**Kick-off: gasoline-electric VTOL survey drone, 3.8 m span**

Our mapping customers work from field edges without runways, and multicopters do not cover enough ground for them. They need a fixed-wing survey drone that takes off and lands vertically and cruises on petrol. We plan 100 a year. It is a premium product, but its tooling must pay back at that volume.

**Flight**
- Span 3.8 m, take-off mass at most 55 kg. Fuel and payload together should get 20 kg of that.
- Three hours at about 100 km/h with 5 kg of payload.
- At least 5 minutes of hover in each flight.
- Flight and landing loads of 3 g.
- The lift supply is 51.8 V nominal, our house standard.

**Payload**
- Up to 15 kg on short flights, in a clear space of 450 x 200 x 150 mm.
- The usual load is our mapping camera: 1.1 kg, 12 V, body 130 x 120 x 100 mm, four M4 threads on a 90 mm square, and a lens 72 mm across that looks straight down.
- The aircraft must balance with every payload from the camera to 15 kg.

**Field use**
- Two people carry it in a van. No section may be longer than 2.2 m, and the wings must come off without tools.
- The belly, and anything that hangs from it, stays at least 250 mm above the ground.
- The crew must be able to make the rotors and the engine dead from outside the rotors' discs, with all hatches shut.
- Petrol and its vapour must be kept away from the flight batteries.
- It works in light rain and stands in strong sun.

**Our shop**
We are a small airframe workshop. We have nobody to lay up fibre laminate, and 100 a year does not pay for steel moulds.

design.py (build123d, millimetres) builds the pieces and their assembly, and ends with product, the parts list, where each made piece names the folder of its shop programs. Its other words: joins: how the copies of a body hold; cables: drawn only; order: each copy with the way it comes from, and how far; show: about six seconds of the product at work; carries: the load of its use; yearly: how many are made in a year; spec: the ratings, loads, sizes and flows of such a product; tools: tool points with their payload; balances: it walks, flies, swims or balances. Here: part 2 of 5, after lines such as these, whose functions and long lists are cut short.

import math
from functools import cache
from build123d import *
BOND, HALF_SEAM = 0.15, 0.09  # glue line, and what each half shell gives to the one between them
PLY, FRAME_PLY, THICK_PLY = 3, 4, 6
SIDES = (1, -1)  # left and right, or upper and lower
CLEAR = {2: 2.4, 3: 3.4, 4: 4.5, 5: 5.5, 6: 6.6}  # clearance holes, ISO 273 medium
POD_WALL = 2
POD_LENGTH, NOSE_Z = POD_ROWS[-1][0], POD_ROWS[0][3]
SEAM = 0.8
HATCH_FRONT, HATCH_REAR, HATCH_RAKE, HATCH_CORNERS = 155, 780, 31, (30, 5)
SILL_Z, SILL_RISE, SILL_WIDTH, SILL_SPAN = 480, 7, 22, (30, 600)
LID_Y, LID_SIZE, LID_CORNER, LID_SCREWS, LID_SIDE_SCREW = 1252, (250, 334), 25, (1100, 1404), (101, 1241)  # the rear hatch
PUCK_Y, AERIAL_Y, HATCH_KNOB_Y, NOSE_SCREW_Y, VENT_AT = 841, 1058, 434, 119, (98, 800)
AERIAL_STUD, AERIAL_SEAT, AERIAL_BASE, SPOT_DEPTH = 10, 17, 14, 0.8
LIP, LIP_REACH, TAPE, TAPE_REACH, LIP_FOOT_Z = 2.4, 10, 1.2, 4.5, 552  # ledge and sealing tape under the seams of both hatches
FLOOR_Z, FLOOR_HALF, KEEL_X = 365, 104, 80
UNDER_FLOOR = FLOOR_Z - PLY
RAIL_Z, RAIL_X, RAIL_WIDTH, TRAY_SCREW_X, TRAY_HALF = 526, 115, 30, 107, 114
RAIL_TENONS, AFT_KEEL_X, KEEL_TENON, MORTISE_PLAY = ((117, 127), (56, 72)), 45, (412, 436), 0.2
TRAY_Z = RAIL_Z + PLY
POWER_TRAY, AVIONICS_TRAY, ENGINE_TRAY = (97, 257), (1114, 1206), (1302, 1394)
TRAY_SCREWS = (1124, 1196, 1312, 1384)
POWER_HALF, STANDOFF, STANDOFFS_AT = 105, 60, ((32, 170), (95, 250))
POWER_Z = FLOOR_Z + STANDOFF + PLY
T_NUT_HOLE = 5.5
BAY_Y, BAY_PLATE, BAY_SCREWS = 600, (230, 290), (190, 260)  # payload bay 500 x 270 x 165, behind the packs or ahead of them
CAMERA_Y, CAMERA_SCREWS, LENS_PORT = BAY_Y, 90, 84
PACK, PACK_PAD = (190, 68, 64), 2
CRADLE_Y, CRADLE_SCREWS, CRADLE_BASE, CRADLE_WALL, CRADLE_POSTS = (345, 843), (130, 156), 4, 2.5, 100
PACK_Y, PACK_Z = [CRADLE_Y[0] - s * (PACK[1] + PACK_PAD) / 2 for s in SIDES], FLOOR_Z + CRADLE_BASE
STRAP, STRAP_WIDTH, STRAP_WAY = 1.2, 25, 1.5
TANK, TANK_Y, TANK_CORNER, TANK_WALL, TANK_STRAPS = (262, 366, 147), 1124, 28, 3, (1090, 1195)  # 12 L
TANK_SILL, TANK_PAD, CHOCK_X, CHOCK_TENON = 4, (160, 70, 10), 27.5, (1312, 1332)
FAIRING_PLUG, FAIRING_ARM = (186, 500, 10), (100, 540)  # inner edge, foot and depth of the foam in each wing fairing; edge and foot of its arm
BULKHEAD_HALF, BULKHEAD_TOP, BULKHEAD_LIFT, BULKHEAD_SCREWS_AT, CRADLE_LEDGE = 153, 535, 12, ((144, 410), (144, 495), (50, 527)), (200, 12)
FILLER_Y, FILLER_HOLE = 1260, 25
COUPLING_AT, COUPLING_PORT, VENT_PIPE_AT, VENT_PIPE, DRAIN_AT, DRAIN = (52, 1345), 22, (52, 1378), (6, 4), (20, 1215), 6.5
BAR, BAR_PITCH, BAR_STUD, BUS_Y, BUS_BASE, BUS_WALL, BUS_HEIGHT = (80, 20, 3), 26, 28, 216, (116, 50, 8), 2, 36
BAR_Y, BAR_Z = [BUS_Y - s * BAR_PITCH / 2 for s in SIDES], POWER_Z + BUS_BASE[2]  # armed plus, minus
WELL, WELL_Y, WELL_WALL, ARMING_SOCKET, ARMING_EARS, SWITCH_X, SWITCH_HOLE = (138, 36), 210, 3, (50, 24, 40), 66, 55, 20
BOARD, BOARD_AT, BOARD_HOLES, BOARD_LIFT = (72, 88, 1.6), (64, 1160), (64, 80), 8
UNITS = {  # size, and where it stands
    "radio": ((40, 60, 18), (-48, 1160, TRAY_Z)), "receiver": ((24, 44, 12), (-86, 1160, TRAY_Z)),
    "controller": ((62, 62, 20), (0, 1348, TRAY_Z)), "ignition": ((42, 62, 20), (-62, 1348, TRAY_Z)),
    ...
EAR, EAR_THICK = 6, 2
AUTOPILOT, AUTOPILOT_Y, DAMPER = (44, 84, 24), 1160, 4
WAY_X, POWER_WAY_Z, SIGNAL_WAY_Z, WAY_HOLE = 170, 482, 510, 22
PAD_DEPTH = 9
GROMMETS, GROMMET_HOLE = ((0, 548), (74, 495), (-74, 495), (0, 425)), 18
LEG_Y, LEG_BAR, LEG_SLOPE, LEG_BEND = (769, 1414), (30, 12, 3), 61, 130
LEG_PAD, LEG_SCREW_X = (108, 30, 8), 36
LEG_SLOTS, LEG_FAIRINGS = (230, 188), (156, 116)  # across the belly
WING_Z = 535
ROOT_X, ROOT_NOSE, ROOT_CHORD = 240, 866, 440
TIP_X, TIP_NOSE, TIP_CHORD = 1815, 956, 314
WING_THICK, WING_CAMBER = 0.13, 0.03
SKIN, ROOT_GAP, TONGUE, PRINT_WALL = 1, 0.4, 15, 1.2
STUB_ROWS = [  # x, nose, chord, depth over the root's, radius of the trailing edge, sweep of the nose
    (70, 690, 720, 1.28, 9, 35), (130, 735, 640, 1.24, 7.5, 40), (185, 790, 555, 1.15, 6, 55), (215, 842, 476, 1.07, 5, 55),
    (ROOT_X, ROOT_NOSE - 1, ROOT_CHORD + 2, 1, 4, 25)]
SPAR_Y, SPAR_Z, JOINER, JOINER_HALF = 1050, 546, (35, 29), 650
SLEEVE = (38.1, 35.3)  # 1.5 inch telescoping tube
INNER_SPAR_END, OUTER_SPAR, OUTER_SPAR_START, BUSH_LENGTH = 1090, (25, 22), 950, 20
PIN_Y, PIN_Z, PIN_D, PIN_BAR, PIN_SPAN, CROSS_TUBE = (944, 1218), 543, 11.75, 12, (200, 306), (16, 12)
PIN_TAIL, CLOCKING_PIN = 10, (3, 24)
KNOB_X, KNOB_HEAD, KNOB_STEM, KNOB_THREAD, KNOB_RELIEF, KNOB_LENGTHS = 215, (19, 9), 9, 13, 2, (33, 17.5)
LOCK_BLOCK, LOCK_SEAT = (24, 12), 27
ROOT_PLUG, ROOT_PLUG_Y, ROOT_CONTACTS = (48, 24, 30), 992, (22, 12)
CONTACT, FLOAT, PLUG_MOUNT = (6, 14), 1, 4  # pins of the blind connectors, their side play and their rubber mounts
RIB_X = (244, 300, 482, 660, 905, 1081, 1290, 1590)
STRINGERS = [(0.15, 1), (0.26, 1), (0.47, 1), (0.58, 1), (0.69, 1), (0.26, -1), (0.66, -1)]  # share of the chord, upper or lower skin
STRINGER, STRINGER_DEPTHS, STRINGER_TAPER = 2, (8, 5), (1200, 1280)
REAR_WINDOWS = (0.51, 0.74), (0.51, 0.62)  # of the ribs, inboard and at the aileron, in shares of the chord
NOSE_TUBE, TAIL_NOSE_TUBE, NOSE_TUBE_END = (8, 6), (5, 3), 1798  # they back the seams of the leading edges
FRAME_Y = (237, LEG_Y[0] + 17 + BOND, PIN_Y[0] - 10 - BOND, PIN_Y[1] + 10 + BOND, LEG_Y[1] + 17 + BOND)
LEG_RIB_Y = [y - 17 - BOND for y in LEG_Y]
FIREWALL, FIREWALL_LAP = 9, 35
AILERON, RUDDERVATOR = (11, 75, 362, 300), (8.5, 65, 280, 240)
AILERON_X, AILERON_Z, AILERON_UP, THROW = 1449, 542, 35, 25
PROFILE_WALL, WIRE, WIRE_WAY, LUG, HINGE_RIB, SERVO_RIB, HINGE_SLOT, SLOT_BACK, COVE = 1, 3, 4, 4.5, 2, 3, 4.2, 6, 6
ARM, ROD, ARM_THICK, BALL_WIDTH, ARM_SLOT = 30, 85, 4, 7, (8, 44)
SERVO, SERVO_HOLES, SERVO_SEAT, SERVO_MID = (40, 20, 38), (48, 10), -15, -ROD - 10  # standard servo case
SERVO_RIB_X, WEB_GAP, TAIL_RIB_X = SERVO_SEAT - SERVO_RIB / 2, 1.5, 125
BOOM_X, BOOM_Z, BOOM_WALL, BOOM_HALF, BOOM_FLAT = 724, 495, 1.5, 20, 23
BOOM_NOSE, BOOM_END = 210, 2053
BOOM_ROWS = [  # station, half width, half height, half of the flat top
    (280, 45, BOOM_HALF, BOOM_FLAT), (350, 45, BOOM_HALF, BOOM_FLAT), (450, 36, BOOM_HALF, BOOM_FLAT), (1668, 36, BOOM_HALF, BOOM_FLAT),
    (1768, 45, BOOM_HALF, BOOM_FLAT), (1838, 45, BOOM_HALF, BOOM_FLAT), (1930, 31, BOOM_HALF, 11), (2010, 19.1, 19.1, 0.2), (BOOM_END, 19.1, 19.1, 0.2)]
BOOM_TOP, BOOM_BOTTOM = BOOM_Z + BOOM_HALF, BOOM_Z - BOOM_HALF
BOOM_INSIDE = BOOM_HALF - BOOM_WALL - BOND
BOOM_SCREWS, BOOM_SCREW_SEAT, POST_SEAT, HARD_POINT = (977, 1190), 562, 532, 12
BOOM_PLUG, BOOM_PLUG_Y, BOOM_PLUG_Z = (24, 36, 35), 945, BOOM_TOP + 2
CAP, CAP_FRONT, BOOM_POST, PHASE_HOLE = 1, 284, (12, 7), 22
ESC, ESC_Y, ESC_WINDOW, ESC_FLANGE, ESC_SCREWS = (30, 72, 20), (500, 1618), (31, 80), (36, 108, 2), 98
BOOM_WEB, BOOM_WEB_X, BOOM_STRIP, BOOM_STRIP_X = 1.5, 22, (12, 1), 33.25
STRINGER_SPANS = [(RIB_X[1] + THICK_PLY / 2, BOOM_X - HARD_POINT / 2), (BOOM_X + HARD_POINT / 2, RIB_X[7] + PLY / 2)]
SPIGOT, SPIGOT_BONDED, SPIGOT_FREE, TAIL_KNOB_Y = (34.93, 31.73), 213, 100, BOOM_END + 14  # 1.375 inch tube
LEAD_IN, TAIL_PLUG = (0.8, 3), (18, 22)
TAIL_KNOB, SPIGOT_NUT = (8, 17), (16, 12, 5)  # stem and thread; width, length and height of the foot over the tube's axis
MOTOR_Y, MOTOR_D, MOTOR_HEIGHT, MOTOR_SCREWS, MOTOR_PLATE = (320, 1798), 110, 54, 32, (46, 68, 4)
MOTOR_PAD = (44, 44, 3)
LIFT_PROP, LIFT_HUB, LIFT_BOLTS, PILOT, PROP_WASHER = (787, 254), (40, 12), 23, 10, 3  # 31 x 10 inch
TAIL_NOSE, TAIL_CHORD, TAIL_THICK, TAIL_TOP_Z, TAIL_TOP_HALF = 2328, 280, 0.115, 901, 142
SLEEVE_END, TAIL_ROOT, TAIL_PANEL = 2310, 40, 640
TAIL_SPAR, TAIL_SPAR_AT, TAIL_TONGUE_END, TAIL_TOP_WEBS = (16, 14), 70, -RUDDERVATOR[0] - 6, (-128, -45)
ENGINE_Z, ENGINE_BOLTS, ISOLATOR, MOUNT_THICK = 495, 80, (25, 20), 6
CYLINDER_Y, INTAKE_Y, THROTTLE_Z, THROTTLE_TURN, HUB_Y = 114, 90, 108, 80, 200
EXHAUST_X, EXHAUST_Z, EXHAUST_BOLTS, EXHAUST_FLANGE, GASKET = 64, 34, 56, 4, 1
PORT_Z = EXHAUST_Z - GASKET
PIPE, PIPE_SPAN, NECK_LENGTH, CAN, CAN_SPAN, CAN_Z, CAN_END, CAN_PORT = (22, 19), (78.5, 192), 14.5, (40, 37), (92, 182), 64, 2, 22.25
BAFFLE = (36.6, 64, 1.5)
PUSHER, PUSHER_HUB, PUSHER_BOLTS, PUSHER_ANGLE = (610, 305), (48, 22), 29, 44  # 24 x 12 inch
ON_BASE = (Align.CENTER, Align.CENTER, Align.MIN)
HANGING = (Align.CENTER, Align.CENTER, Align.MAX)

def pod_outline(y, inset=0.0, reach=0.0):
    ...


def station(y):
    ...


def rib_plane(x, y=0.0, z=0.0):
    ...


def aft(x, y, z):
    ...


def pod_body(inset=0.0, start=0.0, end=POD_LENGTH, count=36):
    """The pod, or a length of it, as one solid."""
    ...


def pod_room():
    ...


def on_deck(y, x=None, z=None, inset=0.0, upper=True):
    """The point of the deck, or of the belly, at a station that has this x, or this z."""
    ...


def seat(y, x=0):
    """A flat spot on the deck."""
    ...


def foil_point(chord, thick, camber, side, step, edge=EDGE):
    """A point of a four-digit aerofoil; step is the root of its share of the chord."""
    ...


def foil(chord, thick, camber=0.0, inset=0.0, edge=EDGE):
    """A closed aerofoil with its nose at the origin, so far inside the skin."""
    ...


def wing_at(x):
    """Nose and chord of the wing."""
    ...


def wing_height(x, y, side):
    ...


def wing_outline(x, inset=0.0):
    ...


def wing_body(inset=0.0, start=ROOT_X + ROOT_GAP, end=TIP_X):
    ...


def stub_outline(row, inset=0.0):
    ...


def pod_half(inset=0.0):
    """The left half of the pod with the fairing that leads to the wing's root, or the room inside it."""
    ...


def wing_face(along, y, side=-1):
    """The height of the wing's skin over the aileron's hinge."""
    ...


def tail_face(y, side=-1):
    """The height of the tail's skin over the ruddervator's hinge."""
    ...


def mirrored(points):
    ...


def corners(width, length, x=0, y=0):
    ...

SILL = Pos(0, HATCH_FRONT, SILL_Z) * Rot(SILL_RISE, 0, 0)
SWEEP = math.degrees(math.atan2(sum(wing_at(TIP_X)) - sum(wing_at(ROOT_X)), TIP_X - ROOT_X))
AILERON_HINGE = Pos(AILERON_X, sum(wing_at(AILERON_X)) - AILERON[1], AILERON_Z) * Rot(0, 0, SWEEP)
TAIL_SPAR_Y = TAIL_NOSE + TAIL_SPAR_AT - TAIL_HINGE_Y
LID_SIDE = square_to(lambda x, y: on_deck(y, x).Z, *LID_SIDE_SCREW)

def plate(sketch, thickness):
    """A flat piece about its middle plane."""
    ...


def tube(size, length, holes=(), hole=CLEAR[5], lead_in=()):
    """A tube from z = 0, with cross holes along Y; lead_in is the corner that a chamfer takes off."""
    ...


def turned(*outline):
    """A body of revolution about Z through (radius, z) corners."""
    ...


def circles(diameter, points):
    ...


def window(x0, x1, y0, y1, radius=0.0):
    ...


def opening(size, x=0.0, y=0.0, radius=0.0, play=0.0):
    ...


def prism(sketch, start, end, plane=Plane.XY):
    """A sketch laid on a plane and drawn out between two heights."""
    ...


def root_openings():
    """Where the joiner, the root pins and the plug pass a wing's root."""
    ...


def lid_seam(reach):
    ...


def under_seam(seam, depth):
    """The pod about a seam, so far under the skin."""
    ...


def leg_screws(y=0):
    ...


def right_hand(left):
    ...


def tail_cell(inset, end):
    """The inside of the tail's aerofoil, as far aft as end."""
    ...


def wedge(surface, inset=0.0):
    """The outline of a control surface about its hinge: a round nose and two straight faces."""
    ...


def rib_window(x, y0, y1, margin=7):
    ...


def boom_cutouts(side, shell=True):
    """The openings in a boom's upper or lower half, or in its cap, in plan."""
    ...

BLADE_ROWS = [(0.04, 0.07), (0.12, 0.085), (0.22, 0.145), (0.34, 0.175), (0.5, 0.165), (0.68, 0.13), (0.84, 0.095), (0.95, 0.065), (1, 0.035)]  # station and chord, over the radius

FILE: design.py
def propeller(size, hub, sense, bolts, count, bolt):
    """Two blades along X that pull toward +Z when turned in that sense; the hub stands on z = 0."""
    radius, sections = size[0] / 2, []
    for share, width in BLADE_ROWS:
        chord = width * radius
        twist = min(math.atan2(size[1], 2 * math.pi * share * radius), 1.6 * share)
        plane = Plane((share * radius, 0, hub[1] / 2), x_dir=(0, -sense * math.cos(twist), -math.sin(twist)), z_dir=(-sense, 0, 0))
        depth = 0.75 * hub[1] * (1 - share) ** 1.5 + 1.6
        sections.append(plane * (Pos(-0.42 * chord, 0) * foil(chord, depth / chord, 0.03 * share, edge=0.4)))
    blade = Solid.make_loft(sections)
    with BuildPart() as prop:
        Cylinder(hub[0] / 2, hub[1], align=ON_BASE, rotation=(0, 0, 90))
        with PolarLocations(0, 2):
            add(blade)
        Hole(PILOT / 2)
        with PolarLocations(bolts / 2, count, 180 / count):
            Hole(CLEAR[bolt] / 2)
    return prop.part


def make_lift_propeller(sense):
    return propeller(LIFT_PROP, LIFT_HUB, sense, LIFT_BOLTS, 4, 4)


def make_pusher():
    return propeller(PUSHER, PUSHER_HUB, 1, PUSHER_BOLTS, 6, 5)


# ---------------------------------------------------------------- structure of the pod

def frame_face(y, thickness=FRAME_PLY, bond=BOND):
    return Face(pod_outline(y, POD_WALL + bond, thickness / 2))


def make_nose_frame():
    top = SILL_Z + (FRAME_Y[0] - FRAME_PLY / 2 - HATCH_FRONT) * math.tan(math.radians(SILL_RISE)) - SEAM - PLY - 0.05
    bottom = UNDER_FLOOR - BOND
    with BuildSketch() as frame:
        add(frame_face(FRAME_Y[0], bond=0))
        add(window(-ROOT_X, ROOT_X, top, top + 200), mode=Mode.SUBTRACT)
        Polygon((-92, bottom), (92, bottom), (145, bottom + 45), (145, top), (-145, top), (-145, bottom + 45), align=None, mode=Mode.SUBTRACT)
    return plate(frame.sketch, FRAME_PLY)


def tank_way(sill):
    """The opening that the tank slides through."""
    return window(-TANK[0] / 2 - 1, TANK[0] / 2 + 1, FLOOR_Z + sill, FLOOR_Z + TANK_SILL + TANK[2] + 1.5, TANK_CORNER + 1)


def lip_notch(y, zone):
    return zone - frame_face(y, bond=LIP + 2 * BOND)


def ring_frame(y, *openings):
    """A frame that the tank slides through, with a ledge for the floor."""
    with BuildSketch() as frame:
        add(frame_face(y))
        add(tank_way(-2), mode=Mode.SUBTRACT)
        add(window(-FLOOR_HALF - BOND, FLOOR_HALF + BOND, UNDER_FLOOR - BOND, FLOOR_Z + 20), mode=Mode.SUBTRACT)
        add(window(-100, 100, FLOOR_Z + 50, round(on_deck(y, 100).Z) - 15, 12), mode=Mode.SUBTRACT)
        for cut in openings:
            add(cut, mode=Mode.SUBTRACT)
    return plate(frame.sketch, FRAME_PLY)


def make_bay_frame():
    return ring_frame(FRAME_Y[1], Pos(0, BULKHEAD_LIFT) * offset(bulkhead_outline(), 1), window(-WAY_X - 10, WAY_X + 10, POWER_WAY_Z - 11, SIGNAL_WAY_Z + 11, 9),
                      lip_notch(FRAME_Y[1], window(-ROOT_X, ROOT_X, LIP_FOOT_Z - BOND, LIP_FOOT_Z + 100)))


BULKHEAD_SCREWS = mirrored(BULKHEAD_SCREWS_AT)
CABLE_WAYS = mirrored([(WAY_X, POWER_WAY_Z), (WAY_X, SIGNAL_WAY_Z)])


def rail_mortises(tenon):
    return [opening((tenon[1] - tenon[0], THICK_PLY), s * sum(tenon) / 2, RAIL_Z - THICK_PLY / 2, play=MORTISE_PLAY) for s in SIDES]


def make_front_wing_frame():
    with BuildSketch() as frame:
        add(frame_face(FRAME_Y[2]))
        add(tank_way(TANK_SILL), mode=Mode.SUBTRACT)
        add(window(-FLOOR_HALF - BOND, FLOOR_HALF + BOND, UNDER_FLOOR - BOND, FLOOR_Z + BOND), mode=Mode.SUBTRACT)
        add(rail_mortises(RAIL_TENONS[0]), mode=Mode.SUBTRACT)
        add(circles(T_NUT_HOLE, BULKHEAD_SCREWS), mode=Mode.SUBTRACT)
        add(circles(WAY_HOLE, CABLE_WAYS), mode=Mode.SUBTRACT)
    return plate(frame.sketch, FRAME_PLY)


def make_rear_wing_frame():
    rails, edge = RAIL_X + RAIL_WIDTH / 2 + BOND, LID_SIZE[0] / 2
    return ring_frame(FRAME_Y[3], window(-rails, rails, RAIL_Z - THICK_PLY - BOND, TRAY_Z + 0.3),
                      *[lip_notch(FRAME_Y[3], opening((2 * LIP_REACH + 1, 60), s * edge, RAIL_Z + 40)) for s in SIDES])


def bulkhead_outline():
    edge = [(118, FLOOR_Z + 0.2), (BULKHEAD_HALF, FLOOR_Z + 37), (BULKHEAD_HALF, BULKHEAD_TOP)]
    with BuildSketch() as outline:
        Polygon(*edge, *[(-x, z) for x, z in reversed(edge)], align=None)
        fillet(outline.vertices(), 10)
    return outline.sketch


def make_bulkhead():
    return plate(bulkhead_outline() - circles(CLEAR[4], BULKHEAD_SCREWS), PLY)


def make_bulkhead_gasket():
    return plate(bulkhead_outline() - tank_way(TANK_SILL) - circles(CLEAR[4], BULKHEAD_SCREWS), GASKET)


def make_tank_pad():
    """Closed-cell polyethylene foam, which bears petrol. It presses the tank back against its chocks."""
    return plate(opening(TANK_PAD, radius=8), TANK_PAD[2])


def make_left_fairing_plug():
    """Closed-cell foam between frame, stub rib and skin. It keeps vapour from passing the bulkhead through the hollow fairing.
    Its arm laps the frame's shoulder as far inboard as the fairing stands off it, and clears the bulkhead's top."""
    inner, foot, depth = FAIRING_PLUG
    rear = FRAME_Y[2] - FRAME_PLY / 2 - BOND
    with BuildPart() as plug:
        for x, z in ((inner, foot), FAIRING_ARM):
            add(prism(window(x, ROOT_X - THICK_PLY - BOND, z, foot + 100), -rear, depth - rear, Plane.XZ))
        add(pod_half(POD_WALL), mode=Mode.INTERSECT)
    return plug.part


def make_right_fairing_plug():
    return right_hand(make_left_fairing_plug())


def make_cradle_ledge():
    """At the aft station the cradle's rear ears slide under it."""
    return plate(opening(CRADLE_LEDGE, radius=2), THICK_PLY)


def make_tank_chock():
    rear = TANK_Y + TANK[1] / 2
    with BuildSketch() as chock:
        Polygon((rear - 12, FLOOR_Z), (rear + 38, FLOOR_Z), (rear + 10, FLOOR_Z + 45), (rear - 12, FLOOR_Z + 45), align=None)
        add(window(*CHOCK_TENON, UNDER_FLOOR, FLOOR_Z))
        add(window(TANK_Y, rear + 0.2, FLOOR_Z, FLOOR_Z + TANK[2], TANK_CORNER), mode=Mode.SUBTRACT)
    return plate(chock.sketch, THICK_PLY)


def make_aft_frame():
    with BuildSketch() as frame:
        add(frame_face(FRAME_Y[4], bond=0.4))
        add(window(-95, 95, FLOOR_Z + 15, 556, 45), mode=Mode.SUBTRACT)
        add(window(-RAIL_X - 5, RAIL_X + 5, RAIL_Z - THICK_PLY - BOND, RAIL_Z + BOND), mode=Mode.SUBTRACT)
    return plate(frame.sketch, FRAME_PLY)


def firewall_face(inset=0.0):
    return Face(pod_outline(POD_LENGTH, 2 * POD_WALL + inset))


def make_firewall():
    """Both rails and both aft keels are tenoned into it, and take thrust and overhang forward to the frames."""
    with BuildSketch() as wall:
        add(firewall_face())
        add(circles(CLEAR[6], corners(ENGINE_BOLTS, ENGINE_BOLTS, 0, ENGINE_Z)), mode=Mode.SUBTRACT)
        add(circles(GROMMET_HOLE, GROMMETS), mode=Mode.SUBTRACT)
        add(rail_mortises(RAIL_TENONS[1]), mode=Mode.SUBTRACT)
        for s in SIDES:
            add(opening((THICK_PLY, KEEL_TENON[1] - KEEL_TENON[0]), s * AFT_KEEL_X, sum(KEEL_TENON) / 2, play=MORTISE_PLAY), mode=Mode.SUBTRACT)
    return plate(wall.sketch, FIREWALL)


def make_firewall_collar():
    """It follows the taper of the shell outside, and seats the firewall on a shoulder inside."""
    start, shoulder = POD_LENGTH - FIREWALL_LAP, POD_LENGTH - FIREWALL - BOND
    with BuildPart() as collar:
        add(pod_body(POD_WALL + BOND, start, POD_LENGTH, 5))
        add(pod_body(2 * POD_WALL, start - 1, shoulder - 3, 5), mode=Mode.SUBTRACT)
        add(prism(firewall_face(-BOND), -POD_LENGTH - 1, -shoulder, Plane.XZ), mode=Mode.SUBTRACT)
        add(prism(firewall_face(5), -POD_LENGTH, -start, Plane.XZ), mode=Mode.SUBTRACT)
    return collar.part


def unit_screws(z, span=(0, POD_LENGTH)):
    """The screws of the boxed units that stand on one level."""
    return [(x, y + s * (size[1] / 2 + EAR)) for size, (x, y, level) in UNITS.values() if level == z and span[0] < y < span[1] for s in SIDES]


RAIL_SCREWS = [(s * TRAY_SCREW_X, y) for y in TRAY_SCREWS for s in SIDES]
ARMING_SCREWS = mirrored([(ARMING_EARS / 2, WELL_Y)])
SWITCHES = mirrored([(SWITCH_X, WELL_Y)])
STANDOFFS = mirrored(STANDOFFS_AT)
BAR_STUDS, BAR_SCREWS = mirrored([(BAR_STUD, y) for y in BAR_Y]), [(0, y) for y in BAR_Y]
BUS_EARS = [(s * 18, BUS_Y + s * (BUS_BASE[1] / 2 + BUS_WALL + EAR)) for s in SIDES]
PLATE_SCREWS = corners(*BAY_SCREWS, 0, BAY_Y)
CRADLE_NUTS = [point for y in CRADLE_Y for point in corners(*CRADLE_SCREWS, 0, y)][:6]
BOARD_SCREWS = corners(*BOARD_HOLES, *BOARD_AT)


def make_floor():
    shoulder = FRAME_Y[0] + FRAME_PLY
    edge = [(50, 158), (76, 186), (90, 222), (90, shoulder), (FLOOR_HALF, shoulder), (FLOOR_HALF, 1305), (74, FRAME_Y[4] - FRAME_PLY / 2 - BOND)]
    with BuildSketch() as floor:
        Polygon(*edge, *[(-x, y) for x, y in reversed(edge)], align=None)
        add(circles(T_NUT_HOLE, unit_screws(FLOOR_Z) + ARMING_SCREWS + PLATE_SCREWS + CRADLE_NUTS + STANDOFFS), mode=Mode.SUBTRACT)
        add(circles(7, [point for y in LEG_Y for point in leg_screws(y)]), mode=Mode.SUBTRACT)
        for y, length in ((CRADLE_Y[0], 110), (CAMERA_Y, 130), (860, 100), (TANK_Y - 37, 120)):
            add(opening((140, length), 0, y, 15), mode=Mode.SUBTRACT)
        add(opening(ARMING_SOCKET, 0, WELL_Y, 2, -2), mode=Mode.SUBTRACT)
        for diameter, points in ((SWITCH_HOLE + 0.2, SWITCHES), (AERIAL_STUD + 0.5, [COUPLING_AT]), (VENT_PIPE[0] + 0.2, [VENT_PIPE_AT])):
            add(circles(diameter, points), mode=Mode.SUBTRACT)
        for s in SIDES:
            add(opening((THICK_PLY, CHOCK_TENON[1] - CHOCK_TENON[0]), s * CHOCK_X, sum(CHOCK_TENON) / 2, play=BOND), mode=Mode.SUBTRACT)
    return plate(floor.sketch, PLY)


def belly_line(x, start, end):
    stations = [start + (end - start) * k / 10 for k in range(11)]
    return [(y, on_deck(y, x + THICK_PLY / 2, inset=POD_WALL + 0.05, upper=False).Z) for y in stations]


def keel(start, end, straps=()):
    """A web between floor and belly, from one frame to the next. Under the tank it has ways for the straps and a limber hole."""
    start, end = start + FRAME_PLY / 2 + BOND, end - FRAME_PLY / 2 - BOND
    belly = belly_line(KEEL_X, start, end)
    with BuildSketch() as web:
        with BuildLine():
            Spline(*belly)
            Polyline(belly[0], (start, UNDER_FLOOR), (end, UNDER_FLOOR), belly[-1])
        make_face()
        for y in straps:
            add(opening((STRAP_WIDTH + 6, 6), y, UNDER_FLOOR, 2), mode=Mode.SUBTRACT)
        if straps:
            add(circles(12, [belly[-2]]), mode=Mode.SUBTRACT)
    return plate(web.sketch, THICK_PLY)


def make_bay_keel():
    return keel(FRAME_Y[0], LEG_RIB_Y[0])


def make_tank_keel():
    return keel(FRAME_Y[2], FRAME_Y[3], TANK_STRAPS)


def make_aft_keel():
    start, wall, (low, high) = FRAME_Y[4] + FRAME_PLY / 2 + BOND, POD_LENGTH - FIREWALL - BOND, KEEL_TENON
    outboard, collar = rib_plane(AFT_KEEL_X + THICK_PLY / 2), POD_LENGTH - FIREWALL_LAP - 4
    outline = outboard.to_local_coords(section(pod_room(), outboard).face())
    with BuildSketch() as web:
        Polygon((start, 0), (collar, 0), (collar, FLOOR_Z + 20), (wall - 8, low - 6), (wall, low - 6), (wall, low), (POD_LENGTH, low), (POD_LENGTH, high),
                (wall, high), (wall, high + 6), (start, FLOOR_Z + 14), align=None)
        add(Pos(0, 0.05) * outline, mode=Mode.INTERSECT)
    return plate(web.sketch, THICK_PLY)


def make_rail():
    """A longeron from the front wing frame to the firewall."""
    inner, outer, (front, rear) = RAIL_X - RAIL_WIDTH / 2, RAIL_X + RAIL_WIDTH / 2, RAIL_TENONS
    start, wall = FRAME_Y[2] + FRAME_PLY / 2 + BOND, POD_LENGTH - FIREWALL - BOND
    with BuildSketch() as rail:
        Polygon((inner, start), (outer, start), (outer, ENGINE_TRAY[1]), (rear[1] + 2, wall), (rear[0] - 6, wall), (inner, ENGINE_TRAY[1]), align=None)
        add([window(*front, start - FRAME_PLY, start), window(*rear, wall, POD_LENGTH)])
        add(circles(T_NUT_HOLE, RAIL_SCREWS[::2]), mode=Mode.SUBTRACT)
    return plate(rail.sketch, THICK_PLY)


def tray(span, *holes, half=TRAY_HALF):
    with BuildSketch() as sheet:
        add(window(-half, half, *span, 4))
        add(circles(CLEAR[4], RAIL_SCREWS + STANDOFFS), mode=Mode.SUBTRACT)
        for diameter, points in holes:
            add(circles(diameter, points), mode=Mode.SUBTRACT)
    return plate(sheet.sketch, PLY)


def make_power_tray():
    """A key holds each stud of the bus bars through a hole that no finger enters."""
    return tray(POWER_TRAY, (T_NUT_HOLE, unit_screws(POWER_Z) + BUS_EARS + BAR_SCREWS), (6.5, BAR_STUDS), half=POWER_HALF)


def make_avionics_tray():
    return tray(AVIONICS_TRAY, (CLEAR[3], BOARD_SCREWS), (T_NUT_HOLE, unit_screws(TRAY_Z, AVIONICS_TRAY)))


def make_engine_tray():
    return tray(ENGINE_TRAY, (T_NUT_HOLE, unit_screws(TRAY_Z, ENGINE_TRAY)))


def make_payload_plate():
    with BuildSketch() as sheet:
        add(opening(BAY_PLATE, 0, BAY_Y, 12))
        add(circles(CLEAR[4], PLATE_SCREWS + corners(CAMERA_SCREWS, CAMERA_SCREWS, 0, CAMERA_Y)), mode=Mode.SUBTRACT)
        add(circles(LENS_PORT, [(0, CAMERA_Y)]), mode=Mode.SUBTRACT)
        for x, y in corners(84, 200, 0, BAY_Y):
            add(opening((64, 50), x, y, 10), mode=Mode.SUBTRACT)
    return plate(sheet.sketch, EAR_THICK)


def seam_strip(top):
    """A strip that follows the inside of the skin along the seam of the hatch, with its upper face at that height."""
    stations = [SILL_SPAN[0] + (SILL_SPAN[1] - SILL_SPAN[0]) * k / 14 for k in range(15)]
    points = [(SILL * Pos(0, y, top)).position for y in stations]
    edge = [(on_deck(p.Y, z=p.Z, inset=POD_WALL + 0.05).X, y) for p, y in zip(points, stations)]
    inner = [(x - SILL_WIDTH, y) for x, y in edge]
    with BuildSketch() as strip:
        with BuildLine():
            Spline(*edge)
            Spline(*inner)
            Line(edge[0], inner[0])
            Line(edge[-1], inner[-1])
        make_face()
    return plate(strip.sketch, PLY)


def make_sill():
    return seam_strip(-SEAM)


def make_hatch_rail():
    return seam_strip(PLY - SEAM)


def pad_level(y):
    return seat(y).position.Z - PAD_DEPTH


def deck_pad(start, end, level, holes):
    """A backing pad across the top seam, flat below for a nut or an insert."""
    with BuildPart() as pad:
        add(prism(window(-16, 16, start, end, 5), level, level + 20))
        add(pod_body(POD_WALL + 0.05, start - 5, end + 5, 5), mode=Mode.INTERSECT)
        add(lid_seam(LIP_REACH + BOND) - under_seam(lid_seam, LIP + 2 * BOND), mode=Mode.SUBTRACT)
        for y, diameter in holes:
            add(prism(circles(diameter, [(0, y)]), level, level + 20), mode=Mode.SUBTRACT)
    return pad.part


def make_puck_pad():
    return deck_pad(PUCK_Y - 16, PUCK_Y + 16, pad_level(PUCK_Y), [(PUCK_Y, AERIAL_STUD + 0.5)])


def make_aerial_pad():
    return deck_pad(AERIAL_Y - 16, LID_SCREWS[0] + 10, pad_level(LID_SCREWS[0]), [(AERIAL_Y, AERIAL_STUD + 0.5), (LID_SCREWS[0], 5)])


def make_hatch_pad():
    return deck_pad(LID_SCREWS[1] - 10, LID_SCREWS[1] + 22, pad_level(LID_SCREWS[1]), [(LID_SCREWS[1], 5)])


def make_left_hatch_lug():
    """Bonded to the frame under the rear hatch, for one of its side screws."""
    start = FRAME_Y[3] + FRAME_PLY / 2 + BOND
    with BuildPart() as lug:
        add(LID_SIDE * prism(window(-12, 12, -20, 8, 5) - circles(5, [(0, 0)]), -PAD_DEPTH, 0))
        add(pod_body(POD_WALL + 0.05, start, start + 30, 5), mode=Mode.INTERSECT)
    return lug.part


def make_right_hatch_lug():
    return right_hand(make_left_hatch_lug())


def make_leg_pad():
    return plate(opening(LEG_PAD, radius=3) - circles(6, leg_screws()), LEG_PAD[2])


def leg_rib(y, slot):
    """A half frame under the floor, ahead of a bow."""
    rear = station(y + FRAME_PLY / 2)
    outline = rear.to_local_coords(section(pod_room(), rear).face())
    with BuildSketch() as rib:
        add(Pos(0, 0.05) * outline)
        add(window(8 - slot / 2, slot / 2 - 8, 0, UNDER_FLOOR), mode=Mode.INTERSECT)
    return plate(rib.sketch, FRAME_PLY)


def make_front_leg_rib():
    return leg_rib(LEG_RIB_Y[0], LEG_SLOTS[0])


def make_rear_leg_rib():
    return leg_rib(LEG_RIB_Y[1], LEG_SLOTS[1])


def make_stub_rib():
    with BuildSketch() as rib:
        add(Face(stub_outline(STUB_ROWS[-1], POD_WALL + 0.05)))
        add(root_openings(), mode=Mode.SUBTRACT)
        add(rib_window(ROOT_X, SPAR_Y + 35, PIN_Y[1] - 25, 10), mode=Mode.SUBTRACT)
    return plate(rib.sketch, THICK_PLY)


def make_centre_sleeve():
    return tube(SLEEVE, 2 * ROOT_X, [ROOT_X + s * KNOB_X for s in SIDES])


def make_cross_tube():
    return tube(CROSS_TUBE, 2 * ROOT_X, [ROOT_X + s * KNOB_X for s in SIDES])


def make_joiner():
    """The tips of two knobs stand in the holes in its top."""
    with BuildPart() as joiner:
        add(tube(JOINER, 2 * JOINER_HALF))
        with Locations(*[(0, 0, JOINER_HALF + s * KNOB_X) for s in SIDES]):
            Cylinder(3, JOINER[0], rotation=(-90, 0, 0), align=ON_BASE, mode=Mode.SUBTRACT)
    return joiner.part


def lock_block_outline():
    with BuildSketch() as block:
        Rectangle(LOCK_BLOCK[0], LOCK_SEAT, align=(Align.CENTER, Align.MIN))
        Circle(SLEEVE[0] / 2 + 0.1, mode=Mode.SUBTRACT)
    return block.sketch


def make_lock_block():
    """The nut and seat of a joiner knob, on top of the centre sleeve."""
    with BuildPart() as block:
        add(plate(lock_block_outline(), LOCK_BLOCK[1]))
        Cylinder(2.5, LOCK_SEAT, rotation=(-90, 0, 0), align=ON_BASE, mode=Mode.SUBTRACT)
    return block.part


def tank_body(inset=0.0):
    with BuildPart() as body:
        Box(*(size - 2 * inset for size in TANK))
        fillet(body.edges(), TANK_CORNER - inset)
    return body.part


def make_tank():
    with BuildPart() as tank:
        add(tank_body())
        add(tank_body(TANK_WALL), mode=Mode.SUBTRACT)
        add(prism(circles(FILLER_HOLE, [(0, FILLER_Y - TANK_Y)]), 0, TANK[2]), mode=Mode.SUBTRACT)
    return tank.part


def make_bus_bar():
    """Its two studs are screwed home from below, so that their nuts clamp the cable lugs on metal only."""
    with BuildSketch() as bar:
        RectangleRounded(BAR[0], BAR[1], 3)
        Circle(CLEAR[4] / 2, mode=Mode.SUBTRACT)
        add(circles(5, mirrored([(BAR_STUD, 0)])), mode=Mode.SUBTRACT)
    return plate(bar.sketch, BAR[2])


def make_bus_base():
    """An insulator with a pocket for each bar and a barrier between the two."""
    with BuildPart() as base:
        add(prism(opening(BUS_BASE, 0, BUS_Y, 3), 0, BUS_WALL))
        add(prism(opening((BAR[0] + 6, BUS_BASE[1]), 0, BUS_Y), 0, BUS_BASE[2] + 2))
        add(prism(opening((BUS_BASE[0], BUS_WALL), 0, BUS_Y), 0, BUS_HEIGHT - BUS_WALL - 0.5))
        for y in BAR_Y:
            add(prism(opening(BAR, 0, y, 3, 0.3), BUS_BASE[2], BUS_HEIGHT), mode=Mode.SUBTRACT)
        for diameter, points in ((10, BAR_STUDS), (CLEAR[4], BAR_SCREWS)):
            add(prism(circles(diameter, points), 0, BUS_BASE[2]), mode=Mode.SUBTRACT)
    return base.part


def make_bus_cover():
    """The leads leave by slots that no finger enters."""
    with BuildPart() as cover:
        add(prism(opening(BUS_BASE, 0, BUS_Y, 5, BUS_WALL), 0, BUS_HEIGHT))
        fillet(cover.edges().group_by(Axis.Z)[-1], 2)
        add([prism(opening((14, 2 * EAR + 2), *at, 1), 0, EAR_THICK) for at in BUS_EARS])
        add(prism(opening(BUS_BASE, 0, BUS_Y, 3, 0.4), 0, BUS_HEIGHT - BUS_WALL), mode=Mode.SUBTRACT)
        for y in BAR_Y:
            add(prism(opening((2 * BUS_BASE[0], 9), 0, y), 0, BUS_HEIGHT - BUS_WALL - 1), mode=Mode.SUBTRACT)
        add(prism(circles(CLEAR[4], BUS_EARS), 0, EAR_THICK), mode=Mode.SUBTRACT)
    return cover.part


def make_battery_cradle():
    """Corner posts stop the packs all round. They are strapped in on the bench, and lift out with it for charging."""
    inside = (PACK[0] + 1, 2 * PACK[1] + PACK_PAD + 1)
    with BuildPart() as cradle:
        add(prism(opening(inside, radius=3, play=CRADLE_WALL), 0, CRADLE_POSTS))
        add([prism(opening((22, CRADLE_SCREWS[1] + 2 * EAR), s * CRADLE_SCREWS[0] / 2, 0, 4), 0, CRADLE_BASE) for s in SIDES])
        add(prism(opening(inside), CRADLE_BASE, CRADLE_POSTS), mode=Mode.SUBTRACT)
        add(prism(window(-72, 72, 20, 2 * CRADLE_POSTS, 30), -inside[1], inside[1], Plane.XZ), mode=Mode.SUBTRACT)
        add(prism(window(-59, 59, CRADLE_BASE, CRADLE_POSTS), -inside[0], inside[0], Plane.YZ), mode=Mode.SUBTRACT)
        for y in PACK_Y:
            add(prism(opening((120, 46), 0, y - CRADLE_Y[0], 8), 0, CRADLE_BASE), mode=Mode.SUBTRACT)
            add(prism(opening((2 * PACK[0], STRAP_WIDTH + 2), 0, y - CRADLE_Y[0]), 0, STRAP_WAY), mode=Mode.SUBTRACT)
            for s in SIDES:
                add(prism(opening((10, STRAP_WIDTH + 2), s * (PACK[0] / 2 + 5), y - CRADLE_Y[0]), 0, CRADLE_BASE), mode=Mode.SUBTRACT)
        add(prism(circles(CLEAR[4], corners(*CRADLE_SCREWS)), 0, CRADLE_BASE), mode=Mode.SUBTRACT)
    return cradle.part


def make_servo_board():
    with BuildPart() as board:
        Box(*BOARD, align=ON_BASE)
        with Locations(*corners(*BOARD_HOLES)):
            Hole(1.6)
    return board.part


def make_battery_pad():
    return plate(opening(PACK, radius=4, play=-5), PACK_PAD)


def make_damper_pad():
    return plate(opening(AUTOPILOT, radius=4), DAMPER)


# ---------------------------------------------------------------- structure of wings, tail and booms

def spar_hole(x):
    return circles((SLEEVE[0] if x < INNER_SPAR_END else OUTER_SPAR[0]) + 2 * BOND, [(SPAR_Y, SPAR_Z)])


def web_front(surface):
    return -surface[0] - WEB_GAP - PLY - BOND


def stringer_foot(x, share, side):
    """Where a stringer stands on the inside of the skin, in a rib's plane, and the way that it stands."""
    nose, chord = wing_at(x)
    point, further = (foil_point(chord, WING_THICK, WING_CAMBER, side, math.sqrt(share) + step) for step in (0, 0.001))
    inward = Vector(further.Y - point.Y, point.X - further.X).normalized() * side
    return Vector(nose, WING_Z) + point + inward * (SKIN + BOND), inward


def stringer_place(span, share, side):
    (start, inward), (end, _) = (stringer_foot(x, share, side) for x in span)
    start, end = Vector(span[0], start.X, start.Y), Vector(span[1], end.X, end.Y)
    return Plane((start + end) / 2, x_dir=end - start, z_dir=(end - start).cross(Vector(0, inward.X, inward.Y)))


def make_inner_stringer():
    half = (STRINGER_SPANS[0][1] - STRINGER_SPANS[0][0]) / 2 - BOND
    return plate(window(-half, half, 0, STRINGER_DEPTHS[0]), STRINGER)

def make_outer_stringer():
    (start, end), (deep, shallow) = STRINGER_SPANS[1], STRINGER_DEPTHS
    outline = [(start + BOND, 0), (end, 0), (end, shallow), (STRINGER_TAPER[1], shallow), (STRINGER_TAPER[0], deep), (start + BOND, deep)]
    with BuildSketch() as strip:
        Polygon(*[(x - (start + end) / 2, depth) for x, depth in outline], align=None)
    return plate(strip.sketch, STRINGER)


def spar_cap(start, end, spar):
    """A strip on edge that bonds the upper skin to a spar."""
    stations, foot = (start + BOND, (start + end) / 2, end - BOND), SPAR_Z + spar[0] / 2 + 0.1
    with BuildSketch() as strip:
        Polygon((stations[0], foot), (stations[2], foot), *[(x, wing_height(x, SPAR_Y, 1) - SKIN - BOND) for x in reversed(stations)], align=None)
    return plate(strip.sketch, STRINGER)


def make_inner_spar_cap():
    return spar_cap(*STRINGER_SPANS[0], SLEEVE)


def make_middle_spar_cap():
    return spar_cap(STRINGER_SPANS[1][0], RIB_X[5] - PLY / 2, SLEEVE)


def make_outer_spar_cap():
    return spar_cap(INNER_SPAR_END + 1, RIB_X[7] - PLY / 2, OUTER_SPAR)


def nose_tube_at(x):
    return Vector(x, wing_at(x)[0] + SKIN + BOND + NOSE_TUBE[0] / 2, WING_Z)


NOSE_TUBE_ENDS = [nose_tube_at(x) for x in (RIB_X[0] + THICK_PLY, NOSE_TUBE_END)]


def make_nose_tube():
    return tube(NOSE_TUBE, round((NOSE_TUBE_ENDS[1] - NOSE_TUBE_ENDS[0]).length))


def make_tail_nose_tube():
    return tube(TAIL_NOSE_TUBE, TAIL_PANEL - 2 * TONGUE - 2)


def stringer_notches(x, margin=BOND, skew=0.0):
    """The notches of a rib; a skewed one crosses the aileron's hinge at x."""
    chord, depth = wing_at(x)[1], STRINGER_DEPTHS[x > STRINGER_TAPER[1]]
    with BuildSketch() as notches:
        for share, side in STRINGERS:
            foot, inward = stringer_foot(x + skew * ((1 - share) * chord - AILERON[1]), share, side)
            with Locations(foot):
                Rectangle(2 * (depth + margin), STRINGER + 2 * margin, math.degrees(math.atan2(inward.Y, inward.X)))
    return notches.sketch


def skin_notches(x, skew=0.0):
    """Where the nose tube, the stringers and the spar caps pass a rib."""
    nose = nose_tube_at(x + skew * (wing_at(x)[1] - AILERON[1])).Y
    with BuildSketch() as notches:
        add(window(0, nose + NOSE_TUBE[0] / 2 + 0.25, 0, 2 * WING_Z))
        if RIB_X[1] < x <= RIB_X[7]:
            add(stringer_notches(x, skew=skew))
        if RIB_X[1] < x < RIB_X[7] and x != RIB_X[5]:
            add(opening((STRINGER, 40), SPAR_Y, SPAR_Z + 20, play=BOND))
    return notches.sketch


def wing_rib(x):
    nose, chord = wing_at(x)
    thickness = THICK_PLY if x < PIN_SPAN[1] else PLY
    rear = [nose + share * chord for share in REAR_WINDOWS[x > INNER_SPAR_END]]
    windows = [rib_window(x, *rear),
               opening(ROOT_PLUG, ROOT_PLUG_Y, SPAR_Z, 4, FLOAT) if x == RIB_X[0] else rib_window(x, PIN_Y[0] + 16 if x < PIN_SPAN[1] else nose + 32, SPAR_Y - 28, 6)]
    with BuildSketch() as rib:
        add(Face(wing_outline(x, SKIN + BOND + 0.02 * thickness)))
        end = nose + chord + (web_front(AILERON) - AILERON[1] if x > AILERON_X - AILERON[2] else -12)
        add(window(nose, end, 0, 2 * WING_Z), mode=Mode.INTERSECT)
        add(spar_hole(x), mode=Mode.SUBTRACT)
        for cut in windows:
            add(cut if x < PIN_SPAN[1] else cut - stringer_notches(x, 5), mode=Mode.SUBTRACT)
        if x == RIB_X[0]:
            add(circles(PIN_BAR + 2 * BOND, [(y, PIN_Z) for y in PIN_Y]), mode=Mode.SUBTRACT)
            add([opening((CLOCKING_PIN[1] + 2, CLOCKING_PIN[0] + 0.2), y, PIN_Z) for y in PIN_Y], mode=Mode.SUBTRACT)
        else:
            add(skin_notches(x), mode=Mode.SUBTRACT)
        if x == RIB_X[1]:
            add(circles(PIN_TAIL + 2 * BOND, [(y, PIN_Z) for y in PIN_Y]), mode=Mode.SUBTRACT)
    return plate(rib.sketch, thickness)


def make_wing_rib_a():
    return wing_rib(RIB_X[0])


def make_wing_rib_b():
    return wing_rib(RIB_X[1])


def make_wing_rib_c():
    return wing_rib(RIB_X[2])


def make_wing_rib_d():
    return wing_rib(RIB_X[3])


def make_wing_rib_e():
    return wing_rib(RIB_X[4])


def make_wing_rib_f():
    return wing_rib(RIB_X[5])


def make_wing_rib_g():
    return wing_rib(RIB_X[6])


def make_wing_rib_h():
    return wing_rib(RIB_X[7])


def hard_point_outline():
    with BuildSketch() as rib:
        add(Face(wing_outline(BOOM_X, SKIN + BOND)))
        add(window(BOOM_SCREWS[0] - 11, BOOM_SCREWS[1] + 12, 0, 2 * WING_Z), mode=Mode.INTERSECT)
        add(window(BOOM_SCREWS[0] - 12, BOOM_SCREWS[0] + 7, BOOM_SCREW_SEAT, 2 * WING_Z), mode=Mode.SUBTRACT)
        for y, way in zip(BOOM_SCREWS, SIDES):
            add(window(y - 13 * way, y + 7 * way, 0, POST_SEAT), mode=Mode.SUBTRACT)
        add(spar_hole(BOOM_X), mode=Mode.SUBTRACT)
        for y0, y1 in ((BOOM_SCREWS[0] + 18, SPAR_Y - 31), (SPAR_Y + 31, SPAR_Y + 72), (SPAR_Y + 84, BOOM_SCREWS[1] - 16)):
            add(rib_window(BOOM_X, y0, y1, 8.5), mode=Mode.SUBTRACT)
    return rib.sketch


def make_hard_point():
    with BuildPart() as rib:
        add(plate(hard_point_outline(), HARD_POINT))
        for y, diameter in zip(BOOM_SCREWS, (CLEAR[6], 6)):
            with Locations((y, WING_Z)):
                Cylinder(diameter / 2, 100, rotation=(90, 0, 0), mode=Mode.SUBTRACT)
    return rib.part


def hinge_rib(outline, surface, servo):
    """A rib whose lug reaches through the rear web to the hinge wire."""
    with BuildSketch() as rib:
        add(outline)
        add(window(web_front(surface), ROOT_CHORD, -50, 50), mode=Mode.SUBTRACT)
        SlotCenterPoint((-10, 0), (0, 0), 2 * LUG)
        Circle(WIRE / 2 + 0.125, mode=Mode.SUBTRACT)
        add(opening(SERVO, SERVO_MID, play=0.2) if servo else opening((48, 16), SERVO_MID, radius=5), mode=Mode.SUBTRACT)
        if servo:
            add(circles(3, corners(*SERVO_HOLES, SERVO_MID)), mode=Mode.SUBTRACT)
    return plate(rib.sketch, SERVO_RIB if servo else HINGE_RIB)


def aileron_rib(along):
    plane, x = Plane(AILERON_HINGE * rib_plane(along).location), AILERON_X + along
    cut = section(wing_body(SKIN + BOND + 0.05), plane)
    about_hinge, skew = Pos(-plane.origin.Y, -AILERON_Z), math.tan(math.radians(SWEEP))
    with BuildSketch() as outline:
        add(plane.to_local_coords(cut.face()))
        add(about_hinge * spar_hole(x), mode=Mode.SUBTRACT)
        add(about_hinge * (rib_window(x, wing_at(x)[0] + 20, SPAR_Y - 24, 6) - stringer_notches(x, 5, skew)), mode=Mode.SUBTRACT)
        add(about_hinge * skin_notches(x, skew), mode=Mode.SUBTRACT)
    return hinge_rib(outline.sketch, AILERON, along == SERVO_RIB_X)


def make_inner_hinge_rib():
    return aileron_rib(-AILERON[3])


def make_wing_servo_rib():
    return aileron_rib(SERVO_RIB_X)


def make_outer_hinge_rib():
    return aileron_rib(AILERON[3])


TAIL_NOSE_TUBE_Y = RUDDERVATOR[1] - TAIL_CHORD + SKIN + BOND + TAIL_NOSE_TUBE[0] / 2


def tail_rib_blank(end):
    return tail_cell(SKIN + BOND, end) - window(-TAIL_CHORD, TAIL_NOSE_TUBE_Y + TAIL_NOSE_TUBE[0] / 2 + BOND, -30, 30)


def tail_rib_outline():
    with BuildSketch() as rib:
        add(tail_rib_blank(0))
        add(window(-58, -26, -5, 5, 4), mode=Mode.SUBTRACT)
        add(circles(TAIL_SPAR[0] + 2 * BOND, [(TAIL_SPAR_Y, 0)]), mode=Mode.SUBTRACT)
        add(window(TAIL_SPAR_Y - 50, TAIL_SPAR_Y - 14, -8, 8, 6), mode=Mode.SUBTRACT)
    return rib.sketch


def make_tail_hinge_rib():
    return hinge_rib(tail_rib_outline(), RUDDERVATOR, False)


def make_tail_servo_rib():
    return hinge_rib(tail_rib_outline(), RUDDERVATOR, True)


def make_tail_rib():
    with BuildSketch() as rib:
        add(tail_rib_blank(web_front(RUDDERVATOR)))
        add(circles(TAIL_SPAR[0] + 2 * BOND, [(TAIL_SPAR_Y, 0)]), mode=Mode.SUBTRACT)
        for y0, y1, half in ((-198, -158, 7), (-132, -76, 10), (-72, -22, 6)):
            add(window(y0, y1, -half, half, 5), mode=Mode.SUBTRACT)
    return plate(rib.sketch, PLY)


def rear_web(outline, surface):
    with BuildSketch() as web:
        Polygon(*outline, align=None)
        with Locations(*[(x, 0) for x in (-surface[3], SERVO_RIB_X, surface[3])]):
            Rectangle(SERVO_RIB + 2 * BOND, 2 * LUG + 2 * BOND, mode=Mode.SUBTRACT)
    return plate(web.sketch, PLY)


def make_wing_web():
    inner, outer = -AILERON[2] - 3, TIP_X - AILERON_X - TONGUE - 2

    def corner(along, side):
        return along, wing_face(along, -AILERON[0] - WEB_GAP, side) - side * (SKIN + BOND)
    return rear_web([corner(inner, -1), corner(outer, -1), corner(outer, 1), corner(inner, 1)], AILERON)


def make_tail_web():
    half, height = TAIL_PANEL / 2 - TONGUE - 1, tail_face(-RUDDERVATOR[0] - WEB_GAP, 1) - SKIN - BOND
    return rear_web([(-half, -height), (half, -height), (half, height), (-half, height)], RUDDERVATOR)


def horn(surface):
    """Its tongue is bonded into the profile, and the hinge wire passes through its hub."""
    with BuildSketch() as outline:
        add(wedge(surface, PROFILE_WALL + BOND))
        add(window(-20, 24, -20, 20), mode=Mode.INTERSECT)
        SlotCenterPoint((0, -ARM / 2), (0, -ARM), 2 * LUG)
        Circle(WIRE / 2 + 0.125, mode=Mode.SUBTRACT)
        add(circles(3, [(0, -ARM)]), mode=Mode.SUBTRACT)
    return plate(outline.sketch, ARM_THICK)


def make_aileron_horn():
    return horn(AILERON)


def make_tail_horn():
    return horn(RUDDERVATOR)


def hinge_wire(surface):
    """One drop of glue keeps it; its ends stand out for pliers."""
    with BuildPart() as wire:
        Cylinder(WIRE / 2, 2 * surface[2] + 4)
    return wire.part


def make_aileron_wire():
    return hinge_wire(AILERON)


def make_tail_wire():
    return hinge_wire(RUDDERVATOR)


def root_pin_outline():
    radius, free, length = PIN_D / 2, ROOT_X - PIN_SPAN[0], PIN_SPAN[1] - PIN_SPAN[0]
    shoulder, tail = RIB_X[1] - THICK_PLY / 2 - PIN_SPAN[0], PIN_TAIL / 2
    return [(0, 0), (radius - 2, 0), (radius, 5), (radius, free), (PIN_BAR / 2, free + 1), (PIN_BAR / 2, shoulder),
            (tail, shoulder), (tail, length - 1), (tail - 1, length), (0, length)]


def make_root_pin():
    """Its shoulder stops on the second rib, and a cross pin in a slot of the first keeps its thread upright."""
    with BuildPart() as pin:
        add(turned(*root_pin_outline()))
        with Locations((0, 0, KNOB_X - PIN_SPAN[0])):
            Cylinder(2.5, 2 * PIN_D, rotation=(90, 0, 0), mode=Mode.SUBTRACT)
        with Locations((0, 0, RIB_X[0] - PIN_SPAN[0])):
            Cylinder(CLOCKING_PIN[0] / 2, 2 * PIN_D, rotation=(0, 90, 0), mode=Mode.SUBTRACT)
    return pin.part


def plug_mount(size):
    """Bonded between a plug's flange and its wall, it gives in shear, so that the contacts carry no flight load."""
    return plate(opening(size, radius=7, play=FLOAT + PLUG_MOUNT) - opening(size, radius=4, play=FLOAT), PLUG_MOUNT)


def make_root_plug_mount():
    return plug_mount(ROOT_PLUG)


def make_boom_plug_mount():
    return plug_mount(BOOM_PLUG)


def spar_bush_outline():
    bore, radius = OUTER_SPAR[0] / 2 + 0.1, SLEEVE[1] / 2 - 0.08
    return [(bore, 0), (radius, 0), (radius, BUSH_LENGTH - 1), (radius - 1, BUSH_LENGTH), (bore + 0.5, BUSH_LENGTH), (bore, BUSH_LENGTH - 0.5)]


def make_spar_bush():
    return turned(*spar_bush_outline())


def boom_cap(side):
    edge = [(BOOM_FLAT, CAP_FRONT), *((flat, y) for y, _, _, flat in BOOM_ROWS[5:7])]
    with BuildSketch() as strip:
        Polygon(*edge, *[(-x, y) for x, y in reversed(edge)], align=None)
        add(window(-2.5, 2.5, BOOM_END - SPIGOT_BONDED - 3, BOOM_END, 2), mode=Mode.SUBTRACT)  # the spigot is bedded in this slot
        add(boom_cutouts(side, False), mode=Mode.SUBTRACT)
    return plate(strip.sketch, CAP)


def make_upper_cap():
    return boom_cap(1)


def make_lower_cap():
    return boom_cap(-1)


def make_boom_post():
    """It reaches the wing's hard point, so that a boom screw clamps metal only."""
    return tube(BOOM_POST, POST_SEAT - BOOM_BOTTOM)


def make_motor_plate():
    with BuildSketch() as sheet:
        RectangleRounded(MOTOR_PLATE[0], MOTOR_PLATE[1], 4)
        Circle(11, mode=Mode.SUBTRACT)
        add(circles(CLEAR[4], corners(MOTOR_SCREWS, MOTOR_SCREWS)), mode=Mode.SUBTRACT)
    return plate(sheet.sketch, MOTOR_PLATE[2])


def make_motor_pad():
    """It stands on the cap and through the shell: the motor screws clamp metal only, and the hot base clears the plastic."""
    with BuildSketch() as sheet:
        RectangleRounded(MOTOR_PAD[0], MOTOR_PAD[1], 5)
        Circle(13, mode=Mode.SUBTRACT)
        add(circles(CLEAR[4], corners(MOTOR_SCREWS, MOTOR_SCREWS)), mode=Mode.SUBTRACT)
    return plate(sheet.sketch, MOTOR_PAD[2])


def make_boom_web():
    """Two webs and the two caps make a box spar between the motor plates."""
    half, end = BOOM_INSIDE - CAP - 0.1, MOTOR_PLATE[1] / 2 + BOND
    return plate(window(MOTOR_Y[0] + end, MOTOR_Y[1] - end, -half, half), BOOM_WEB)


def make_boom_strip():
    """It laps a seam between the boom's halves, and locates them."""
    return plate(window(BOOM_ROWS[2][0], BOOM_ROWS[3][0], -BOOM_STRIP[0] / 2, BOOM_STRIP[0] / 2), BOOM_STRIP[1])


SPIGOT_LENGTH = SPIGOT_BONDED + SPIGOT_FREE
SPIGOT_TIP = [(SPIGOT[0] / 2 - LEAD_IN[0], SPIGOT_LENGTH), (SPIGOT[0] / 2, SPIGOT_LENGTH - LEAD_IN[1]), (SPIGOT[0] / 2, SPIGOT_LENGTH)]


def make_boom_spigot():
    return tube(SPIGOT, SPIGOT_LENGTH, [TAIL_KNOB_Y - BOOM_END + SPIGOT_BONDED], lead_in=SPIGOT_TIP)


def make_spigot_nut():
    """Bonded under the top of a spigot, it takes the thread of a tail knob and leaves room for the tail lead."""
    width, length, foot = SPIGOT_NUT
    with BuildSketch() as outline:
        Circle(SPIGOT[1] / 2 - BOND)
        add(window(-width / 2, width / 2, foot, SPIGOT[1]), mode=Mode.INTERSECT)
    with BuildPart() as nut:
        add(plate(outline.sketch, length))
        Cylinder(2.5, SPIGOT[1], rotation=(-90, 0, 0), align=ON_BASE, mode=Mode.SUBTRACT)
    return nut.part


def bolt_circle(diameter, count):
    return [(diameter / 2 * math.cos(math.pi * (2 * k + 1) / count), diameter / 2 * math.sin(math.pi * (2 * k + 1) / count)) for k in range(count)]


def prop_washer(diameter, bolts, count, bolt):
    with BuildSketch() as washer:
        Circle(diameter / 2)
        Circle(PILOT / 2 + 0.1, mode=Mode.SUBTRACT)
        add(circles(CLEAR[bolt], bolt_circle(bolts, count)), mode=Mode.SUBTRACT)
    return plate(washer.sketch, PROP_WASHER)


def make_lift_washer():
    return prop_washer(LIFT_HUB[0] - 4, LIFT_BOLTS, 4, 4)


def make_pusher_washer():
    return prop_washer(PUSHER_HUB[0] - 4, PUSHER_BOLTS, 6, 5)


# ---------------------------------------------------------------- exhausts

def port_plate(bore, thickness):
    with BuildSketch() as flange:
        RectangleRounded(EXHAUST_BOLTS + 16, 32, 10)
        Circle(bore / 2, mode=Mode.SUBTRACT)
        add(circles(CLEAR[5], [(s * EXHAUST_BOLTS / 2, 0) for s in SIDES]), mode=Mode.SUBTRACT)
    return plate(flange.sketch, thickness)


def make_exhaust_flange():
    return port_plate(PIPE[0] + 0.2, EXHAUST_FLANGE)


def make_exhaust_gasket():
    return port_plate(PIPE[1], GASKET)


def make_exhaust_neck():
    return tube(PIPE, NECK_LENGTH)


def make_silencer_can():
    return tube(CAN, CAN_SPAN[1] - CAN_SPAN[0], [CYLINDER_Y - CAN_SPAN[0]], CAN_PORT)


def make_silencer_end():
    return plate(circles(CAN[1] - 0.3, [(0, 0)]), CAN_END)


def make_silencer_baffle():
    """It lies between neck and stack, so that the gas runs to the can's far end and back."""
    return plate(opening(BAFFLE), BAFFLE[2])


def make_exhaust_pipe():
    return tube(PIPE, PIPE_SPAN[1] - PIPE_SPAN[0])


# ---------------------------------------------------------------- bought drives

MOTOR_BEARINGS = (4, 30)


def make_motor_base():
    with BuildPart() as base:
        add(turned((12, 0), (47, 0), (50, 2), (50, 8), (16, 8), (16, 36), (12, 36), (12, 30), (10.5, 30), (10.5, 10), (12, 10)))
        add(prism(circles(4, corners(MOTOR_SCREWS, MOTOR_SCREWS)), 0, 8), mode=Mode.SUBTRACT)
    return base.part


def make_motor_stator():
    """24 wound teeth on a spoked carrier"""
    with BuildPart() as stator:
        with BuildSketch(Plane.XY.offset(14)):
            Circle(35)
            with PolarLocations(40, 24):
                Rectangle(14, 7.5)
            with PolarLocations(25, 6):
                Circle(6.5, mode=Mode.SUBTRACT)
            Circle(16, mode=Mode.SUBTRACT)
        extrude(amount=22)
    return stator.part


def make_motor_bearing():
    return tube((24, 12), 6)  # 6901-ZZ


def make_motor_bell():
    radius, top, pilot = MOTOR_D / 2, MOTOR_HEIGHT, PILOT / 2 - 0.03
    with BuildPart() as bell:
        add(turned((0, 2), (7.5, 2), (7.5, 3.9), (5.98, 3.9), (5.98, 36.1), (7.5, 36.1), (7.5, 40), (18, 40), (18, 45), (radius - 8, 43), (radius - 3.5, 39),
                   (radius - 3.5, 10), (radius, 10), (radius, 42), (radius - 5, 47), (20, 49), (18, top), (pilot, top), (pilot, top + 13), (pilot - 1, top + 14), (0, top + 14)))
        with Locations((0, 0, 25)), PolarLocations(radius - 5, 28):
            Box(4, 8, 22)  # magnets
        with Locations((0, 0, 46)), PolarLocations(34, 8):
            Cylinder(9, 10, mode=Mode.SUBTRACT)
        add(prism(circles(4, bolt_circle(LIFT_BOLTS, 4)), top - 12, top), mode=Mode.SUBTRACT)
    return bell.part


def make_motor_controller():
    with BuildPart() as unit:
        add(prism(opening(ESC, radius=3), 0, ESC[2]))
        add(prism(opening(ESC_FLANGE, radius=6), -ESC_FLANGE[2], 0))
        with GridLocations(4.5, 0, 8, 1):
            Box(1.5, ESC_WINDOW[1], 6, align=HANGING)
        with GridLocations(0, ESC_SCREWS, 1, 2):
            Hole(CLEAR[3] / 2)
    return unit.part


EXHAUST_SCREWS = [(s * (EXHAUST_X + k * EXHAUST_BOLTS / 2), CYLINDER_Y) for k in SIDES for s in SIDES]


def make_engine():
    """Mount, crankcase, two finned cylinders and the generator's stator."""
    with BuildPart() as cylinder:
        add(prism(circles(52, [(CYLINDER_Y, 0)]), 20, 120, Plane.YZ))
        add([prism(opening((76, 62), CYLINDER_Y, 0, 16), x, x + 2, Plane.YZ) for x in range(50, 120, 6)])
        add([prism(opening((24, 72 - abs(z)), 129, CYLINDER_Y, 6), z - 1.5, z + 1.5) for z in range(-27, 28, 9)])
        add(prism(circles(22, [(CYLINDER_Y, 0)]), 118, 142, Plane.YZ))
        add(prism(opening((EXHAUST_BOLTS + 14, 30), EXHAUST_X, CYLINDER_Y, 6), 12, PORT_Z))
        add(prism(circles(PIPE[1], [(EXHAUST_X, CYLINDER_Y)]), 0, PORT_Z), mode=Mode.SUBTRACT)
    with BuildPart() as engine:
        add(aft(0, 0, 0) * turned((0, 24), (32, 24), (32, 52), (42, 62), (42, 146), (24, 154), (24, 162), (35, 162), (35, 178), (0, 178)))
        add(prism(opening((ENGINE_BOLTS, ENGINE_BOLTS), radius=9, play=9), ISOLATOR[1], ISOLATOR[1] + MOUNT_THICK, aft(0, 0, 0)))
        add(prism(opening((52, 50), 0, INTAKE_Y, 5), 20, 44))
        add([cylinder.part, cylinder.part.mirror(Plane.YZ)])
        add(prism(circles(46, [(CYLINDER_Y, 0)]), -112, 112, Plane.YZ), mode=Mode.SUBTRACT)
        add(aft(0, 0, 0) * turned((0, 60), (10, 60), (10, 92), (26, 92), (26, 136), (10, 136), (10, 180), (0, 180)), mode=Mode.SUBTRACT)
        add(prism(circles(24, [(0, INTAKE_Y)]), 14, 44), mode=Mode.SUBTRACT)
        add(prism(circles(CLEAR[6], corners(ENGINE_BOLTS, ENGINE_BOLTS)), 0, 40, aft(0, 0, 0)), mode=Mode.SUBTRACT)
        add(prism(circles(5, EXHAUST_SCREWS), PORT_Z - 8.5, PORT_Z), mode=Mode.SUBTRACT)
    return engine.part
